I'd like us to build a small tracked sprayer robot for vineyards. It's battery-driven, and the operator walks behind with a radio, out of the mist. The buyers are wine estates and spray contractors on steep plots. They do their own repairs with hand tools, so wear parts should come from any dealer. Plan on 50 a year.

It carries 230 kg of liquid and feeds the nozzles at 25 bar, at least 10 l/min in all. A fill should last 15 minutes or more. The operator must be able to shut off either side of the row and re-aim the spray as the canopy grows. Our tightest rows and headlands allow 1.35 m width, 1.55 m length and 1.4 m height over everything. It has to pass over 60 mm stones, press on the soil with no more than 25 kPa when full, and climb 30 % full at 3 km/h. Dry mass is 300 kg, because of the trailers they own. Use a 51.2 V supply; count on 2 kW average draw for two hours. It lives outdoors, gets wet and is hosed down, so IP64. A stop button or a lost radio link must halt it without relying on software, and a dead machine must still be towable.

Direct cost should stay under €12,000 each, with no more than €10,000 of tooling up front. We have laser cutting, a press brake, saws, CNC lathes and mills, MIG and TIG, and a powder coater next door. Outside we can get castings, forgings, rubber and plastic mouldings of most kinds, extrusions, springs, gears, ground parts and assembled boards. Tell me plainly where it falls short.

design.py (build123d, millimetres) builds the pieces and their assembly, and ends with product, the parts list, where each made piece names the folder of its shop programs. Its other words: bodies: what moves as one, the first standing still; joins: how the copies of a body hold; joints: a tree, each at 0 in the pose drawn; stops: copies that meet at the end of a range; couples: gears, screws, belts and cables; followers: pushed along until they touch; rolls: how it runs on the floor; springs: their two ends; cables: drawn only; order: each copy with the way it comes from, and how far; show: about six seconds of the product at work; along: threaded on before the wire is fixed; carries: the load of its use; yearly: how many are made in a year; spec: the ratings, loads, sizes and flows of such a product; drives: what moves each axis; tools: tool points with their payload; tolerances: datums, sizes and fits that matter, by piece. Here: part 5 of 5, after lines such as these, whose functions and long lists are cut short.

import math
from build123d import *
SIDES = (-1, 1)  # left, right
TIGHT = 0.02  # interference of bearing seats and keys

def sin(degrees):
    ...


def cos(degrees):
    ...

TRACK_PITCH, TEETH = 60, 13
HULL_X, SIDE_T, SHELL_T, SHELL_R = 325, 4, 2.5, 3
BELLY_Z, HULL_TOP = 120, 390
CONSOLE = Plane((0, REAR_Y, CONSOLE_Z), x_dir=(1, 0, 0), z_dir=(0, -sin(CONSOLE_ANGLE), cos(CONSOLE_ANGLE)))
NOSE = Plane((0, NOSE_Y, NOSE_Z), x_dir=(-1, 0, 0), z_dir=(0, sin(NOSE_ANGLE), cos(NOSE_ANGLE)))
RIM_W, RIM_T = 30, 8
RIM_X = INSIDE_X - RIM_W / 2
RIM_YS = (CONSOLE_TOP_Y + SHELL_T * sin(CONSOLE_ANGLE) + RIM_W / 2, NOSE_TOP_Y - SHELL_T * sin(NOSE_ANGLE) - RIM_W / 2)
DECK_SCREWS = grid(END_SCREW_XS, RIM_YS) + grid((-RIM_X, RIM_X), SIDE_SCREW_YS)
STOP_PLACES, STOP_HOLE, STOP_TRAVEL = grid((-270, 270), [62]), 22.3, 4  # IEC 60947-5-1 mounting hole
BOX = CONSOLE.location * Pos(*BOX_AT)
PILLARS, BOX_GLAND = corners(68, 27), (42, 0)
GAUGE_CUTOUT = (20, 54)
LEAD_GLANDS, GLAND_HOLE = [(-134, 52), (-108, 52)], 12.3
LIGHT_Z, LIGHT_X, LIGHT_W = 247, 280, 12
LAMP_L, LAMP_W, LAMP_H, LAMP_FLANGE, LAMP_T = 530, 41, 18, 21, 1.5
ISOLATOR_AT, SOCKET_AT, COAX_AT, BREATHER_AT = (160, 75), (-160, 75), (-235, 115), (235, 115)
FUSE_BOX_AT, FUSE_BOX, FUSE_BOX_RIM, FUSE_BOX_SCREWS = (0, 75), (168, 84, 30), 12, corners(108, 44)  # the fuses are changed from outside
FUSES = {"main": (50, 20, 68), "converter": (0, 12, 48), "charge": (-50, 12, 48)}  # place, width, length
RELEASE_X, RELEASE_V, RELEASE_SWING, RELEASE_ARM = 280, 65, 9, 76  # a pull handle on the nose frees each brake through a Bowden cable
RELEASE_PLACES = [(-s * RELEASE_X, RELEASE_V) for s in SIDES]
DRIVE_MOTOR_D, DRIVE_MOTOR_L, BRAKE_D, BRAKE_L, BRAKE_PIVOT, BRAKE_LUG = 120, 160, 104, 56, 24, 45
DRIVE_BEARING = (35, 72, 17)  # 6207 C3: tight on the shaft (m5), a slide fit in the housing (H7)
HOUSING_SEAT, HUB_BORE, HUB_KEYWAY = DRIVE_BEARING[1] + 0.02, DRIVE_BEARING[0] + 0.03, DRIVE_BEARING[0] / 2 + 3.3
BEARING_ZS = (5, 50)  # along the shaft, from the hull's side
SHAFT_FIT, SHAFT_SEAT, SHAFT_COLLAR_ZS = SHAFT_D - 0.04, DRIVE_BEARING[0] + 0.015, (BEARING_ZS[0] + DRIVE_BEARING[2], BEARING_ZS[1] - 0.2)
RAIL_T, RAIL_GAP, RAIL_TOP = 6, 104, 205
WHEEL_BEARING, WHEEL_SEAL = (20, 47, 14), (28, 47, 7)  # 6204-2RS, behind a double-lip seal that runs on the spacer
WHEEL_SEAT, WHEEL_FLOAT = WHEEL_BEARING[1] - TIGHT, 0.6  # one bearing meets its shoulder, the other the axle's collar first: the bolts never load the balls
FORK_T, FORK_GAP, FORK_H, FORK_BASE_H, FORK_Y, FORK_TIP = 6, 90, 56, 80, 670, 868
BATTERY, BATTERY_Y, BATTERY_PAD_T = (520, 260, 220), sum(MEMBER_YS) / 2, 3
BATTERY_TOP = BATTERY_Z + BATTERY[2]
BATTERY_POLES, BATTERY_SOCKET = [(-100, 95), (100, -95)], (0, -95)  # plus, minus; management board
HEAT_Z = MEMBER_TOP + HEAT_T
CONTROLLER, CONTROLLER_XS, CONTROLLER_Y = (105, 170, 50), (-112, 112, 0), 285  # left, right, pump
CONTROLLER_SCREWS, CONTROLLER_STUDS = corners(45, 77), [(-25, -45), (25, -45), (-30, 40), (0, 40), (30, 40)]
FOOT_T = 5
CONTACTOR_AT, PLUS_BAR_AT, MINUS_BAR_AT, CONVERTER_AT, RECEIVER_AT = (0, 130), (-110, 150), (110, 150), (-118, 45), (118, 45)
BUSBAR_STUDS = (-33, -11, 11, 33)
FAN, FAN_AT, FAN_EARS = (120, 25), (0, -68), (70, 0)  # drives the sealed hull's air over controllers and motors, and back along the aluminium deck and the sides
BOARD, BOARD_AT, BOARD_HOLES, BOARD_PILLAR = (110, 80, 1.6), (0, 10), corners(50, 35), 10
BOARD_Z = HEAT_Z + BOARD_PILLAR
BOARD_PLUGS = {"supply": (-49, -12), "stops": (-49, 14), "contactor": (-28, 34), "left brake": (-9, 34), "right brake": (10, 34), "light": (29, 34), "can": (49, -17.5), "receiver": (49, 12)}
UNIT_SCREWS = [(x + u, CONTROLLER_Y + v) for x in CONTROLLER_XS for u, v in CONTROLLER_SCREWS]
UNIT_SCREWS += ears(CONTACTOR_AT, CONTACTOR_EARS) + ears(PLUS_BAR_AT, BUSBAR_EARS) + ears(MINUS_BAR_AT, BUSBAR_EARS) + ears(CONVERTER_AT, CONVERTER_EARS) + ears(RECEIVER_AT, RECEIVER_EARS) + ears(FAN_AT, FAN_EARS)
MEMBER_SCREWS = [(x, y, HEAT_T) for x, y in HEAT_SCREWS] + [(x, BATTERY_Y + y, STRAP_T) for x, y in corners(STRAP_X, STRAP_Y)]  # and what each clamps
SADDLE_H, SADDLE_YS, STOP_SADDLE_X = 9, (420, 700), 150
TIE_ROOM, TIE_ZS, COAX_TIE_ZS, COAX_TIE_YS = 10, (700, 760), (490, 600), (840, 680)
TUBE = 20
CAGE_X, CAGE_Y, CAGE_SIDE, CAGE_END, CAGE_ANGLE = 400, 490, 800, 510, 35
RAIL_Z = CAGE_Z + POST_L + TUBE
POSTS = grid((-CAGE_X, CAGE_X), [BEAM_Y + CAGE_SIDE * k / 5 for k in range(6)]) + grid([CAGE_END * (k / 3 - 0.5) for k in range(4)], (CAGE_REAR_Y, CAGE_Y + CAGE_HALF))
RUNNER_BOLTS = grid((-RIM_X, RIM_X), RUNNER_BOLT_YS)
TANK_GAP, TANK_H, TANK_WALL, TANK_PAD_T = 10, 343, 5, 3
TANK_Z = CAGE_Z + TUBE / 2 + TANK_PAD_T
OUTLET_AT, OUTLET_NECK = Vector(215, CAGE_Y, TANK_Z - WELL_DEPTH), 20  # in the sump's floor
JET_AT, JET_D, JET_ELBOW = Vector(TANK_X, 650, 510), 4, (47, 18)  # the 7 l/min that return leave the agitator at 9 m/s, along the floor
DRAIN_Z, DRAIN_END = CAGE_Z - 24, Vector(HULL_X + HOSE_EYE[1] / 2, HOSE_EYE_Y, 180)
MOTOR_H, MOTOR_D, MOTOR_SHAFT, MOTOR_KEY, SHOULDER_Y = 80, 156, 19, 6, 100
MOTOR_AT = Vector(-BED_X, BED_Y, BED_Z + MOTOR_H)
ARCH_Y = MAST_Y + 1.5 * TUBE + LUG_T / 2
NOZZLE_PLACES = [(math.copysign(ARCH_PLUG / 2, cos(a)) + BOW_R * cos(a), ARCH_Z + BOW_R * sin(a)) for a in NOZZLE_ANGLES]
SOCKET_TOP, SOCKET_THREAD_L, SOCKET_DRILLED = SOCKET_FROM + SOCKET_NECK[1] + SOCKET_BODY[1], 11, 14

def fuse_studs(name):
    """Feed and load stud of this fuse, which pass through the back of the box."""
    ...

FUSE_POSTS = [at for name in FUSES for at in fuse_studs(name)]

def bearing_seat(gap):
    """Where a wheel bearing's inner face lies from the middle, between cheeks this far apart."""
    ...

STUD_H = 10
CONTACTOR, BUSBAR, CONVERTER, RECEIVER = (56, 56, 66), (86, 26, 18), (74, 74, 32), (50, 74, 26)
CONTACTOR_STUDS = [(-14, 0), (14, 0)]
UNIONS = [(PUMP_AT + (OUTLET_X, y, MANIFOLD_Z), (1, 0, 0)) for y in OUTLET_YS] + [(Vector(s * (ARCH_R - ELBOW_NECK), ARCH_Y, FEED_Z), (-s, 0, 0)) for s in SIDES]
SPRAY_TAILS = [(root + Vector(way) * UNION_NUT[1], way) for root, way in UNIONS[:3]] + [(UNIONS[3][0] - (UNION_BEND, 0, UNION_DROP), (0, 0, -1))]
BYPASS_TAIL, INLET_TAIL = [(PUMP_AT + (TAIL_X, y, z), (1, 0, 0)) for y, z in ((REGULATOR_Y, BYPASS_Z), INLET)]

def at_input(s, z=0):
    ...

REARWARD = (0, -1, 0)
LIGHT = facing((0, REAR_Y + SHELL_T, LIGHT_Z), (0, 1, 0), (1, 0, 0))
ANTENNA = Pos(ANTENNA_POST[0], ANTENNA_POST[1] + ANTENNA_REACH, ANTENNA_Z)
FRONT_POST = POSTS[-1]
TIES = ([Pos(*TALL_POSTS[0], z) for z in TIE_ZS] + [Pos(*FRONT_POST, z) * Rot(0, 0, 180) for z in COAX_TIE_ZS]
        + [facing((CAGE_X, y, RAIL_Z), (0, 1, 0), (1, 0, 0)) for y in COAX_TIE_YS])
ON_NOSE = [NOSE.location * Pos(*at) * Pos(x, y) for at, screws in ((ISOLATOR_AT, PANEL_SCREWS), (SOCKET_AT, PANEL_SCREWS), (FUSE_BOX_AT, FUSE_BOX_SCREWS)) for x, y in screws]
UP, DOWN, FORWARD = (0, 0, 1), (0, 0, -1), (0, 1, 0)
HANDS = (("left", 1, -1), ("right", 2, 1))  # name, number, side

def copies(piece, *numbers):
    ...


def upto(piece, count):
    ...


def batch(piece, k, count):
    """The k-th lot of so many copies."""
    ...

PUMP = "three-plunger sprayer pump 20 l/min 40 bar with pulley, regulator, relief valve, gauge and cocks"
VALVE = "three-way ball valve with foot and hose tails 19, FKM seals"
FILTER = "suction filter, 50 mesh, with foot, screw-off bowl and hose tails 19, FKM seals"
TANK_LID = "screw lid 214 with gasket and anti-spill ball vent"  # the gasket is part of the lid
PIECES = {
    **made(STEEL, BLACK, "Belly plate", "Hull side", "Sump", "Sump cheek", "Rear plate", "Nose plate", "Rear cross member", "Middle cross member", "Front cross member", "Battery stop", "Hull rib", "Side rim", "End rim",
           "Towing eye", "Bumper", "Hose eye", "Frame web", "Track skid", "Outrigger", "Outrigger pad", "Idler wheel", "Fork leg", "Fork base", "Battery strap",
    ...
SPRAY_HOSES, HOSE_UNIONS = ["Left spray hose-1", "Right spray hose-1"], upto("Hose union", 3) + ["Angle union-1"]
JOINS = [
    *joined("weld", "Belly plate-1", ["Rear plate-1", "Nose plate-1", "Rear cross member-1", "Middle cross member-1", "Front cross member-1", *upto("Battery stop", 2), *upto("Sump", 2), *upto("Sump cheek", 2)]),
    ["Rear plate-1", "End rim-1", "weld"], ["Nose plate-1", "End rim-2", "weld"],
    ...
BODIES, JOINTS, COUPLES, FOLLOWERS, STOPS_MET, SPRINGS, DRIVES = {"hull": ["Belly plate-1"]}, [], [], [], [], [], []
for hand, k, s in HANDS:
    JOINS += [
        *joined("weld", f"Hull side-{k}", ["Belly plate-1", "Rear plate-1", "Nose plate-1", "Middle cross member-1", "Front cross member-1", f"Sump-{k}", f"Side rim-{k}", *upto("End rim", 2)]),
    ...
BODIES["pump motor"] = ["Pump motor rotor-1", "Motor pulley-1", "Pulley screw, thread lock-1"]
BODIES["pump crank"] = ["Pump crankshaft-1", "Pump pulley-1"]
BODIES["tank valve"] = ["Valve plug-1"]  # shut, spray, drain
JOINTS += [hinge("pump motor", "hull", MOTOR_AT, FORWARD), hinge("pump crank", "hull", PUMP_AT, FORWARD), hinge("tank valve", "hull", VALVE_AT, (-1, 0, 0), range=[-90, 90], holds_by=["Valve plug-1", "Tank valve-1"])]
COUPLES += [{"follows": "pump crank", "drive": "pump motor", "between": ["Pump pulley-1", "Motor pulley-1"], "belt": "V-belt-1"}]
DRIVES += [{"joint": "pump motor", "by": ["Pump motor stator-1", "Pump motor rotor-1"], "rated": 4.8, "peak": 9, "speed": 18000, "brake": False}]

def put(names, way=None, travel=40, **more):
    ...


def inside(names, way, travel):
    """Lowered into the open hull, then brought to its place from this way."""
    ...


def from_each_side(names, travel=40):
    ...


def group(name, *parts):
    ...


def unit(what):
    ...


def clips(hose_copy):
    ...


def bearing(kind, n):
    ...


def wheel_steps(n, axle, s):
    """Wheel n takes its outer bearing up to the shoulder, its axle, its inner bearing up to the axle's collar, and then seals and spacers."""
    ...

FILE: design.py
def running_gear(hand, k, s):
    inward, outward = (-s, 0, 0), (s, 0, 0)
    rollers = (2 * k - 1, 2 * k)
    return [
        group(f"{hand} geared motor", put([f"Reducer {part}-{k}" for part in ("housing", "flange", "output", "input")]), put([f"{part}-{k}" for part in ("Drive stator", "Drive rotor", "Drive brake", "Brake lever")], FORWARD, 60), put(batch("Motor screw, thread lock", k, 4), FORWARD, 30)),
        put(f"@{hand} geared motor", path=[[0, 0, 55], [-45 * s, 0, 0], [0, 0, 300]]),
        group(f"{hand} shaft", put(f"Drive shaft-{k}"), put(bearing("Drive", 2 * k - 1), inward, 170), put(bearing("Drive", 2 * k), outward, 80), put([f"Reducer key-{k}", f"Hub key-{k}"], FORWARD, 15)),
        group(f"{hand} cartridge", put(f"Shaft housing-{k}"), put(f"@{hand} shaft", outward, 230), put(f"Circlip-{k}", outward, 70), put(f"Shaft seal-{k}", outward, 60)),
        put(f"@{hand} cartridge", outward, 150), put(batch("Housing screw, thread lock", k, 4), outward),
        put(f"Sprocket hub-{k}", outward, 70), put(f"End washer-{k}", outward), put(f"End bolt, thread lock-{k}", outward), put(f"Sprocket-{k}", outward, 50), put(batch("Sprocket bolt, thread lock", k, 6), outward),
        *[group(f"roller {n}", put(f"Roller-{n}"), *wheel_steps(n, f"Roller axle-{n}", s)) for n in rollers],
        group(f"{hand} idler", put(f"Idler hub-{k}"), put(f"Idler wheel-{k}", outward, 60), put(batch("Idler bolt, thread lock", k, 4), outward), *wheel_steps(4 + k, f"Idler axle-{k}", s)),
        # The spring is closed under a press, and the bolt then cages it
        group(f"{hand} fork", put(f"Fork base-{k}"), *from_each_side(batch("Fork leg", k, 2)), put(f"Recoil spring-{k}", REARWARD), put(f"Spring seat-{k}", REARWARD), put(f"Tension rod-{k}", REARWARD, 300),
              put(f"End washer-{2 + k}", FORWARD), put(f"Rod bolt, thread lock-{k}", FORWARD)),
        group(f"{hand} side frame", put(f"Inner rail-{k}"), put(batch("Outrigger", k, 2), inward), put(batch("Outrigger pad", k, 2), inward), put([f"Frame web-{k}", *batch("Guide plate", k, 2)], outward), put(f"Outer rail-{k}", outward),
              put(f"Track skid-{k}", UP), put(batch("Plate stud", k, 4), outward), put(f"Tension lock nut-{k}", FORWARD), put(f"Jack screw-{k}", REARWARD, 130), put(f"Roller plate-{k}", outward), put(batch("Plate nut", k, 4), outward),
              put(f"@{hand} fork", FORWARD, 520), put(f"@{hand} idler", FORWARD, 200), put(f"Slide bush-{2 * k - 1}", inward, 15), put(f"Slide bush-{2 * k}", outward, 15),
              *[put(f"@roller {n}", DOWN, 100) for n in rollers], put(copies("End washer", *[4 + n for n in rollers]), inward, 15),
              put(copies("Axle bolt, thread lock", *[2 * n - 1 for n in (*rollers, 4 + k)]), inward, 32), put(copies("Axle bolt, thread lock", *[2 * n for n in (*rollers, 4 + k)]), outward, 32)),
        put(f"@{hand} side frame", outward, 200), inside(batch("Outrigger screw, thread lock", k, 8), inward, 60),
        put(f"Track-{k}", in_place="wound"),  # endless: it is flexed over the wheels with the idler drawn back
    ]


OUT_OF_CONSOLE, OUT_OF_NOSE = CONSOLE.z_dir, NOSE.z_dir
ORDER = [
    # Hull
    put("Belly plate-1"), put(upto("Sump cheek", 2), DOWN), put(upto("Sump", 2), DOWN),
    put(["Rear cross member-1", "Middle cross member-1", "Front cross member-1", *upto("Battery stop", 2)], UP),
    *from_each_side(upto("Hull side", 2)), put(upto("Hull rib", 4), UP, 320), put("Rear plate-1", REARWARD, 120), put("Nose plate-1", OUT_OF_NOSE), put(upto("End rim", 2), UP), put(upto("Side rim", 2), UP),
    put(upto("Towing eye", 2), FORWARD), put("Bumper-1", FORWARD), put("Hose eye-1", (1, 0, 0)), put(upto("Rivet nut", len(MEMBER_SCREWS)), UP), put(upto("Sump plug, thread lock", 2), DOWN, 15),
    # Light and panel fittings
    put(upto("Light stud", 4), REARWARD, 15), put("Light lens-1", REARWARD), put("Lens sealant-1", in_place="poured"),
    group("tail light", put("Light housing-1"), put("LED strip-1", REARWARD)), inside("@tail light", FORWARD, 200), inside(upto("Light nut", 4), FORWARD, 200),
    put(upto("Stop collar", 2), OUT_OF_CONSOLE), *[put([f"Stop barrel-{k}", f"Stop button-{k}"], OUT_OF_CONSOLE) for k in (1, 2)], *[put(f"Stop contact-{k}", path=[-OUT_OF_CONSOLE * 20, [-60 * s, 100, 0], [0, 0, 200]]) for _, k, s in HANDS],
    put("Switch box-1", OUT_OF_CONSOLE), put(upto("Box pillar", 4), OUT_OF_CONSOLE, 60), put(upto("Cable gland", 3), OUT_OF_CONSOLE, 60), inside(upto("Gland nut", 3) + upto("Pillar nut", 4), -OUT_OF_CONSOLE, 140),
    group("box lid", put("Switch box lid-1"), put("Switch box gasket-1", -OUT_OF_CONSOLE), put("Power switch-1", OUT_OF_CONSOLE)), put("@box lid", OUT_OF_CONSOLE), put(upto("Lid screw, thread lock", 4), OUT_OF_CONSOLE),
    put(["Isolator-1", "Charge socket-1", "Breather-1", "Cable gland-4", "Fuse box-1"], OUT_OF_NOSE, 70), put(upto("Panel screw", len(ON_NOSE)), OUT_OF_NOSE),
    put([f"{name.title()} fuse-1" for name in FUSES], OUT_OF_NOSE, 50), put(upto("Fuse nut", len(FUSE_POSTS)), OUT_OF_NOSE, 50), put("Fuse lid-1", OUT_OF_NOSE), put(upto("Fuse lid screw", 2), OUT_OF_NOSE),
    *[put([f"Release barrel-{k}", f"Release handle-{k}"], OUT_OF_NOSE) for k in (1, 2)], inside(copies("Gland nut", 4, 5, 6, 7) + upto("Panel nut", len(ON_NOSE)), -OUT_OF_NOSE, 140),
    # Drives and tracks
    *[step for hand in HANDS for step in running_gear(*hand)],
    # Electrics
    group("electrics", put("Heat plate-1"), put([*upto("Drive controller", 2), "Pump controller-1", "Contactor-1", "Fuse block-1", "Busbar-1", "Converter-1", "Receiver-1", "Fan-1"], UP),
          put(upto("Unit screw, nylon patch", len(UNIT_SCREWS)), UP, 70),
          put(upto("Board pillar", 4), UP), put("Control board-1", UP), put(upto("Board screw", 4), UP)),
    put("@electrics", UP, 220), put(batch("Member screw, thread lock", 1, 4), UP),
    put(upto("Battery pad", 2), UP, 280), put("Battery-1", UP, 280), put(upto("Strap pad", 2), UP), put(upto("Battery strap", 2), UP, 200), put(batch("Member screw, thread lock", 2, 4), UP),
    *[put(batch("Cable saddle", k, 2), path=[[0, 0, -5], [-30 * s, 0, 0], [0, 0, 100]]) for _, k, s in HANDS], put(copies("Cable saddle", 5, 6), path=[[0, 0, -5], [0, 60, 0], [0, 0, 100]]),
    put("Deck gasket-1", UP), put(upto("Gasket spacer", len(DECK_SCREWS + RUNNER_BOLTS)), UP), put("Deck-1", UP, 120), put(upto("Deck screw, thread lock", len(DECK_SCREWS)), UP),
    # Cage and tank
    group("cage", put("Cage side rail-1"), put(upto("Floor bar", 6), (1, 0, 0)), put("Cage side rail-2", (1, 0, 0)), put(upto("Cage runner", 4), DOWN), put(upto("Cage corner rail", 4), UP), put(upto("Cage end rail", 2), UP),
          put(upto("Lower arm", 2), REARWARD), put("Arm tie-1", UP), put(copies("End block", 6, 7), REARWARD), put(upto("Cage post", len(POSTS)), UP),
          put(batch("Cage side rail", 2, 2), UP), put(batch("Cage end rail", 2, 2), UP), put(batch("Cage corner rail", 2, 4), UP), put([*upto("Tall post", 5), f"Cage post-{len(POSTS) + 1}"], UP),
          put([*upto("End block", 5), "Antenna plate-1"], UP), put(upto("Unit bracket", 2), (1, 0, 0)), put(upto("Tank pad", 6), UP), put("Antenna-1", UP), put("Gland nut-8", DOWN)),
    put("@cage", UP), put(batch("Washer", 1, 8), UP, 20), put(upto("Runner bolt, thread lock", len(RUNNER_BOLTS)), UP), put(upto("Cable tie", len(TIES)), in_place="tied"),
    # The clip on the tank's outlet is tightened on the bench; the one on the valve later, from below
    group("tank", put("Tank-1"), put("Filler ring-1", UP), put("Tank outlet-1", DOWN), put("Tank boss-1", (1, 0, 0)), put("Outlet hose-1", (1, 0, 0)), clips("Outlet hose-1")),
    put("@tank", path=[[0, 0, 4], [-7, 0, 0], [0, 0, 460]]), put("Agitator-1", (1, 0, 0), 100), put("Filler basket-1", UP, 200), put(unit(TANK_LID), UP, 60),
    group("suction line", put(unit(VALVE)), put("Riser hose-1", UP), clips("Riser hose-1"), put(unit(FILTER), UP)),
    put("@suction line", (1, 0, 0), 60), put(upto("Bracket screw", 4), (1, 0, 0)),
    *[put(batch("Bracket nut", k, 2), path=[[-12, 0, 0], [0, 0, rise], [200, 0, 0]]) for k, rise in ((1, -30), (2, 60))],
    # Pump set
    group("pump motor", put(["Pump motor stator-1", "Pump motor rotor-1"]), put("Motor pulley-1", FORWARD, 50), put("Pulley screw, thread lock-1", UP, 20)),
    group("pump set", put("Frame beam-1"), put(upto("Frame tie", 4), REARWARD), put("Frame rear bar-1", REARWARD), put(upto("Upper arm", 2), REARWARD), put(copies("End block", 8, 9), REARWARD),
          put(upto("Bearer", 4), FORWARD), put("Frame front bar-1", FORWARD), put(upto("Crush sleeve", 5), UP), put(upto("Bed plate", 2), UP), put("End block-10", UP),
          put(copies("Tube cap", 1, 3, 5), (-1, 0, 0)), put(copies("Tube cap", 2, 4, 6), (1, 0, 0)), put("@pump motor", UP), put(unit(PUMP), UP),
          *[put(batch(piece, lot + k, 2), (s, 0, 0)) for piece, lot in (("Washer", 8), ("Motor nut", 0)) for _, k, s in HANDS], put(batch("Washer", 2, 8), DOWN), put(upto("Motor bolt", 4) + upto("Bed bolt, thread lock", 4), DOWN),
          put("V-belt-1", in_place="wound"), put("Belt jack nut-1", (1, 0, 0)), put("Belt jack screw-1", (1, 0, 0), 60)),  # the belt is endless: it slips over the pulleys with the motor slid in
    put("@pump set", UP), put(upto("Washer", 33)[28:], UP), put(upto("Frame bolt, thread lock", 5), UP),
    # Mast, arch and hoses
    group("arch", put("Arch plug-1"), *from_each_side(["Left arch-1", "Right arch-1"]), put(upto("Nozzle socket", 8), REARWARD), put(upto("Arch sleeve", 2), DOWN, 150), put(upto("Arch lug", 2), FORWARD), put(upto("Arch elbow", 2), DOWN),
          put(upto("Nozzle seal", 8), REARWARD), put(upto("Nozzle", 8), REARWARD)),
    group("mast", put("Arch bar-1"), put(upto("Arch bar stub", 2), UP), put(upto("Crush sleeve", 15)[9:], REARWARD), put(upto("Mast post", 2), REARWARD), put(copies("Crush sleeve", 6, 7, 8, 9), REARWARD), put("Mast top-1", UP),
          put(copies("Tube cap", 7, 8), DOWN), put(copies("Tube cap", 9, 10), UP), put("@arch", FORWARD, 100), put(batch("Washer", 6, 4), REARWARD), put(upto("Lug bolt, thread lock", 4), REARWARD)),
    put("@mast", REARWARD, 100), put(batch("Washer", 7, 4), REARWARD), put(copies("Frame bolt, thread lock", 6, 7) + upto("Mast bolt, thread lock", 2), REARWARD, 60),
    # A spray hose comes with its unions crimped on; it is bent into its way and its two swivel nuts are screwed home. Listed piece by piece
    *[put(union, way) for union, (_, way) in zip(HOSE_UNIONS, UNIONS)], *[put(f"Hose ferrule-{n}", way) for n, (_, way) in enumerate(SPRAY_TAILS, 1)], put(SPRAY_HOSES, in_place="threaded"),
    # The others are bent into their way and pushed onto their tails, their clips slipped on first
    *[step for name in ("Return", "Suction", "Drain") for step in (put(f"{name} hose-1", in_place="threaded"), clips(f"{name} hose-1"))], put("Hose tie-1", in_place="tied"),
]

# 51.2 V, 150 A: battery plus > main fuse > isolator > contactor > fuse block, 60 A each > three controllers; minus through the busbar (25 mm2, branches 10 mm2).
# Charging, 30 A: socket > charge fuse > the isolator's load side, so that the socket is dead with the isolator off; minus to the battery (6 mm2).
# 12 V, 10 A: converter, fed from the isolator through its 5 A fuse and enabled by the power switch > fan and control board, which feeds receiver and tail light.
# 12 V stop rail, 4 A: control board > both stop contacts in series > contactor coil and both brakes, each switched by a transistor on the board and clamped at 24 V, so that it drops at once.
# Each drive motor: three phase leads (6 mm2) and a Hall cable from its controller, and a brake cable from the board. Pump motor: two leads (6 mm2) from its controller.
# CAN: board > right, pump and left controller > the battery's protection board. Receiver: SBUS to the board, coaxial cable to the antenna.
# Each brake's hand release: a Bowden cable to its handle on the nose.
RED, DARK, GREY = "#b04a48 rubber", "black rubber", "grey rubber"


def cable(d, finish, *points):
    points = [Vector(p) for p in points]
    ways = [(b - a).normalized() for a, b in zip(points, points[1:])]
    return {"d": d, "finish": finish, "through": [["hull", point, (a + b).normalized()] for point, a, b in zip(points, ways[:1] + ways, ways + ways[-1:])]}


def hop(d, finish, start, end, rise=0):
    """A lead that arches from one upright terminal to another."""
    start, end = Vector(start), Vector(end)
    crown = (start + end) / 2
    crown.Z = max(start.Z, end.Z) + 5 * d + rise
    return {"d": d, "finish": finish, "through": [["hull", start, UP], ["hull", crown, Vector(end.X - start.X, end.Y - start.Y).normalized()], ["hull", end, DOWN]]}


def stud(at, offset, body, base=HEAT_Z):
    return Vector(at[0] + offset[0], at[1] + offset[1], base + body[2] + STUD_H)


def controller_stud(k, offset):
    return stud((CONTROLLER_XS[k], CONTROLLER_Y), offset, CONTROLLER)


def plug(name):
    return Vector(*BOARD_AT, BOARD_Z + BOARD[2]) + BOARD_PLUGS[name]


def through(plane, at, *heights):
    return [plane.from_local_coords((*at, height)) for height in heights]


def leaving(terminal):
    return through(NOSE, terminal[:2], terminal[2], terminal[2] - 45)


def behind_nose(d, finish, start, end, depth):
    """A lead that arches between two terminals (u, v, height) behind the nose plate."""
    crown = ((start[0] + end[0]) / 2, (start[1] + end[1]) / 2, -depth)
    return cable(d, finish, *[NOSE.from_local_coords(p) for p in (start, (*start[:2], start[2] - 3 * d), crown, (*end[:2], end[2] - 3 * d), end)])


def release_cable(hand, k, s):
    def at_brake(z):
        return (at_input(s, DRIVE_MOTOR_L + z) * Pos(0, -RELEASE_ARM)).position

    bowden = cable(5, DARK, at_brake(BRAKE_PIVOT + 3.5), at_brake(BRAKE_LUG), at_brake(BRAKE_L + 8), (s * 286, 415, 298), (s * 290, 700, 290), (s * RELEASE_X, 890, 252), *through(NOSE, RELEASE_PLACES[k - 1], -80, -40, -24))
    bowden["through"][0][0], bowden["through"][-1][0] = f"{hand} brake lever", f"{hand} release handle"
    return bowden


def under_rim(s, aside=0):
    """Forward through a pair of saddles, clear of the battery's way out."""
    return [(s * RIM_X + aside, y, HULL_TOP - RIM_T - SADDLE_H) for y in (SADDLE_YS[0] - 30, *SADDLE_YS, SADDLE_YS[1] + 30)]


def terminal_box(s, u, v):
    return (at_input(s, DRIVE_MOTOR_L / 2 + v) * Pos(u, -DRIVE_MOTOR_D / 2 - 20)).position


PLUS_STUDS, MINUS_STUDS = [[stud(at, (u, 0), BUSBAR) for u in BUSBAR_STUDS] for at in (PLUS_BAR_AT, MINUS_BAR_AT)]
CONTACTOR_OUT, CONTACTOR_IN = [stud(CONTACTOR_AT, at, CONTACTOR) for at in CONTACTOR_STUDS]
FUSE_STUDS = {name: [(FUSE_BOX_AT[0] + u, FUSE_BOX_AT[1] + v, -FUSE_BOX[2] - STUD_H) for u, v in fuse_studs(name)] for name in FUSES}
ISOLATOR_IN, ISOLATOR_OUT = [(ISOLATOR_AT[0] + s * 13, ISOLATOR_AT[1], -56) for s in SIDES]
SOCKET_MINUS, SOCKET_PLUS = [(SOCKET_AT[0] + s * 10, SOCKET_AT[1], -35) for s in SIDES]
BATTERY_SIGNAL = Vector(BATTERY_SOCKET[0], BATTERY_Y + BATTERY_SOCKET[1], BATTERY_TOP + 6)
BATTERY_PLUS, BATTERY_MINUS = [Vector(x, BATTERY_Y + y, BATTERY_TOP + 7) for x, y in BATTERY_POLES]
CONVERTER_TOP, RECEIVER_TOP = Vector(*CONVERTER_AT, HEAT_Z + CONVERTER[2]), Vector(*RECEIVER_AT, HEAT_Z + RECEIVER[2])
STOP_TERMINALS = [[through(CONSOLE, (x + u, y), -SHELL_T - 44, -SHELL_T - 60) for u in (-8, 8)] for x, y in STOP_PLACES]
PUMP_LEAD = [(-160, -168, 410), (-184, -100, 452), (-252, -36, 522), (-272, -28, 520), (-298, -10, 476), (-340, 20, 464), (-390, 55, 492), (-404, 68, 570), (-404, 68, 645), *[(-401, 76.5, z) for z in (TIE_ZS[0] - 15, *TIE_ZS, TIE_ZS[1] + 12)], (-392, 70, 797), (-368, 68, 822), (-335, 74, 852), (-285, 100, 935), (-258, 108, 1002)]
CABLES = [
    cable(10, RED, BATTERY_PLUS + (0, 9, 0), BATTERY_PLUS + (2, 50, 0), (-75, 800, 300), (-55, 890, 245), *leaving(FUSE_STUDS["main"][0])[::-1]),
    behind_nose(10, RED, FUSE_STUDS["main"][1], ISOLATOR_IN, 115),
    cable(10, RED, *leaving(ISOLATOR_OUT), (-215, 880, 290), (-280, 800, 352), *under_rim(-1)[::-1], (-270, 310, 368), (-90, 190, 360), CONTACTOR_IN + (0, 10, 40), CONTACTOR_IN),
    behind_nose(3, RED, ISOLATOR_OUT, FUSE_STUDS["converter"][0], 150), behind_nose(5, RED, ISOLATOR_OUT, FUSE_STUDS["charge"][0], 170), behind_nose(5, RED, FUSE_STUDS["charge"][1], SOCKET_PLUS, 90),
    cable(5, DARK, *leaving(SOCKET_MINUS), (150, 850, 300), (130, 740, 348), (120, 670, 353), (105, 520, 353), BATTERY_MINUS + (0, 9, 0)),
    hop(10, RED, CONTACTOR_OUT, PLUS_STUDS[3], -15),
    cable(10, DARK, BATTERY_MINUS - (0, 9, 0), BATTERY_MINUS + (10, -60, 0), (150, 260, 345), MINUS_STUDS[3] + (0, 18, 65), MINUS_STUDS[3] + (0, 0, 20), MINUS_STUDS[3]),
    *[hop(7, RED, PLUS_STUDS[n], controller_stud(k, CONTROLLER_STUDS[0]), 8 * n) for n, k in enumerate((0, 2, 1))],
    *[hop(7, DARK, MINUS_STUDS[n], controller_stud(k, CONTROLLER_STUDS[1]), 26 - 12 * n) for n, k in enumerate((0, 2, 1))],
    *[hop(6, finish, controller_stud(k - 1, at), terminal_box(s, at[0] / 2.5, 12), 8 * n) for _, k, s in HANDS for n, (at, finish) in enumerate(zip(CONTROLLER_STUDS[2:], ("yellow rubber", "green rubber", "blue rubber")))],
    *[hop(4, GREY, controller_stud(k - 1, (28 * s, 0)), terminal_box(s, 0, -12), 12) for _, k, s in HANDS],
    *[hop(4, GREY, plug(f"{hand} brake"), (at_input(s, DRIVE_MOTOR_L + 44) * Pos(-s * BRAKE_D / 2 * sin(30), -BRAKE_D / 2 * cos(30))).position, 80) for hand, _, s in HANDS],
    *[cable(5.5, finish, controller_stud(2, at), controller_stud(2, at) + (0, 0, 20), controller_stud(2, at) + (-10, -50, 55), (gland[0] + 40, 60, 335), *through(CONSOLE, gland, -70, -20, 0, 22, 38),
            *[Vector(p) + shift for p in PUMP_LEAD], MOTOR_AT + (10, -100, 104) + shift, MOTOR_AT + (10 + shift[0], -84, MOTOR_D / 2 + 6))
      for finish, at, gland, shift in zip((RED, DARK), CONTROLLER_STUDS[2::2], LEAD_GLANDS, ((0, 0, 0), (-5, -3.5, 0)))],
    cable(3, RED, *leaving(FUSE_STUDS["converter"][1]), (130, 880, 335), (275, 800, 356), *under_rim(1, -3)[::-1], (262, 310, 372), (60, 110, 360), CONVERTER_TOP + (14, 25, 45), CONVERTER_TOP + (10, 25, 0)),
    hop(3, DARK, MINUS_STUDS[0], CONVERTER_TOP + (22, 25, 0), 55), hop(3, GREY, CONVERTER_TOP + (20, -25, 0), (FAN_AT[0] - FAN[0] / 2 + 8, FAN_AT[1], HEAT_Z + FOOT_T + FAN[0])),
    hop(5, GREY, CONVERTER_TOP + (20, -10, 0), plug("supply")),
    hop(4, GREY, plug("contactor"), Vector(*CONTACTOR_AT, HEAT_Z + CONTACTOR[2]) - (0, 20, 0)),
    hop(4, GREY, plug("receiver"), RECEIVER_TOP - (10, 20, 0)),
    hop(4, GREY, plug("can"), controller_stud(1, (-8, 0)), 60), hop(4, GREY, controller_stud(1, (-26, 0)), controller_stud(2, (26, 0))), hop(4, GREY, controller_stud(2, (-26, 0)), controller_stud(0, (26, 0))),
    cable(4, GREY, controller_stud(0, (8, 0)), controller_stud(0, (8, 0)) + (0, 0, 30), (-60, 340, 345), (0, 405, 352), BATTERY_SIGNAL - (0, 10, 0)),
    cable(3, RED, plug("stops"), plug("stops") + (0, 0, 30), (-130, -40, 295), (-240, -80, 300), *STOP_TERMINALS[0][0][::-1]),
    cable(3, RED, *STOP_TERMINALS[0][1], (-225, -92, 325), *[(x, RIM_YS[0], HULL_TOP - RIM_T - SADDLE_H) for x in (-STOP_SADDLE_X - 20, -STOP_SADDLE_X, STOP_SADDLE_X, STOP_SADDLE_X + 20)], (225, -92, 325), *STOP_TERMINALS[1][0][::-1]),
    cable(3, RED, *STOP_TERMINALS[1][1], (240, -70, 300), (60, -25, 290), plug("stops") + (0, -5, 30), plug("stops") - (0, 5, 0)),
    cable(3, GREY, plug("light"), plug("light") + (0, 0, 40), (120, -70, 280), (270, -135, 260), (292, -165, LIGHT_Z), *[(LIGHT * Pos(LAMP_L / 2 + u, 0, LAMP_H - LAMP_T - 2)).position for u in (10, -5)]),
    cable(4, GREY, *[(BOX * Pos(x, 0, z)).position for x, z in ((GAUGE_CUTOUT[0] / 2, 38), (28, 39), (BOX_GLAND[0], 24), (BOX_GLAND[0], 0), (BOX_GLAND[0], -25))], (5, -90, 346), (-45, -45, 340), CONVERTER_TOP + (-15, -20, 30), CONVERTER_TOP - (15, 20, 0)),
    cable(5, DARK, RECEIVER_TOP + (15, 25, 0), RECEIVER_TOP + (15, 25, 30), (175, 170, 350), (278, 310, 366), *under_rim(1, 2), (292, 800, 352), (255, 900, 315), *through(NOSE, COAX_AT, -50, -12, 22, 36), (250, 1035, 425),
          *[(FRONT_POST[0], FRONT_POST[1] + (TUBE + TIE_ROOM) / 2, z) for z in (COAX_TIE_ZS[0] - 20, *COAX_TIE_ZS, COAX_TIE_ZS[1] + 20)], (275, 995, 655), (330, 942, 662), (388, 895, 661),
          *[(CAGE_X, y, RAIL_Z + (TUBE + TIE_ROOM) / 2) for y in (COAX_TIE_YS[0] + 15, *COAX_TIE_YS, COAX_TIE_YS[1] - 20)], ANTENNA.position - (0, 0, 130), ANTENNA.position - (0, 0, 40), ANTENNA.position - (0, 0, 12)),
    *[release_cable(*hand) for hand in HANDS],
]


def close_seats(diameter, band, *heights):
    return {"general": "ISO 2768-mK", "features": [{"at": [diameter / 2, 0, z], "size": [-band, band], "ra": 0.8} for z in heights]}


TOLERANCES = {  # the bearing seats
    "Shaft housing": close_seats(HOUSING_SEAT, TIGHT / 2, sum(BEARING_ZS) / 2),
    "Drive shaft": close_seats(SHAFT_SEAT, TIGHT / 4, *[z + DRIVE_BEARING[2] / 2 for z in BEARING_ZS]),
    "Idler hub": close_seats(WHEEL_SEAT, TIGHT / 2, *[s * (bearing_seat(FORK_GAP) + WHEEL_BEARING[2] / 2) for s in SIDES]),
    "Roller": close_seats(WHEEL_SEAT, TIGHT / 2, *[s * (bearing_seat(RAIL_GAP) + WHEEL_BEARING[2] / 2) for s in SIDES]),
}

product = {
    "name": "Tracked vineyard sprayer robot",
    "yearly": 50,
    "pieces": PIECES,
    "bodies": BODIES,
    "joins": JOINS,
    "joints": JOINTS,
    "stops": STOPS_MET,
    "couples": COUPLES,
    "followers": FOLLOWERS,
    "springs": SPRINGS,
    "drives": DRIVES,
    "rolls": {"along": FORWARD, "wheels": []},  # it runs on its tracks, which the sprockets drive; no wheel touches the ground
    "tools": [{"on": "Tank-1", "at": [0, CAGE_Y, TANK_Z + TANK_H / 2], "payload_kg": 230}],
    "carries": [{"on": ["Tank-1"], "newtons": 2260}],
    "cables": CABLES,
    "tolerances": TOLERANCES,
    "order": ORDER,
    "show": [
        {"move": {"pump motor": 1440}, "light": True, "seconds": 1, "steady": True},
        {"move": {"pump motor": 5760, "left sprocket": 720, "right sprocket": 720, "roll": 2 * TEETH * TRACK_PITCH}, "seconds": 3, "steady": True},
        {"move": {"pump motor": 8640, "left sprocket": 360, "right sprocket": 360, "roll": TEETH * TRACK_PITCH}, "seconds": 2, "steady": True},
    ],
    "spec": {
        "grams": 300000,
        "volts": 51.2, "watts": 2000, "run_hours": 2, "ip": 64, "use": "vehicle, outdoor, wet",
        "flows": [
            {"of": "water", "bar": 0, "in": OUTLET_AT, "out": INLET_TAIL[0], "open": {"tank valve": 0}, "shut": {"tank valve": -90}, "bore": 12},
            {"of": "water", "bar": 0, "in": OUTLET_AT, "out": DRAIN_END + (0, 0, 10), "open": {"tank valve": 90}, "shut": {"tank valve": 0}, "bore": 12},
            *[{"of": "water", "bar": 25, "in": root, "out": [x, ARCH_Y - SOCKET_TOP - 10, z], "bore": 5} for (root, _), (x, z) in zip(UNIONS, NOZZLE_PLACES[3:5])],
            {"of": "water", "bar": 5, "in": BYPASS_TAIL[0], "out": JET_AT - (40, 0, 0), "bore": 12},  # with both cocks shut
        ],
        "loads": [{"in": "Left arch-1", "bar": 25}, {"in": "Right arch-1", "bar": 25}, {"joint": "left sprocket", "newton_metres": 300}, {"joint": "right sprocket", "newton_metres": 300}],
    },
}
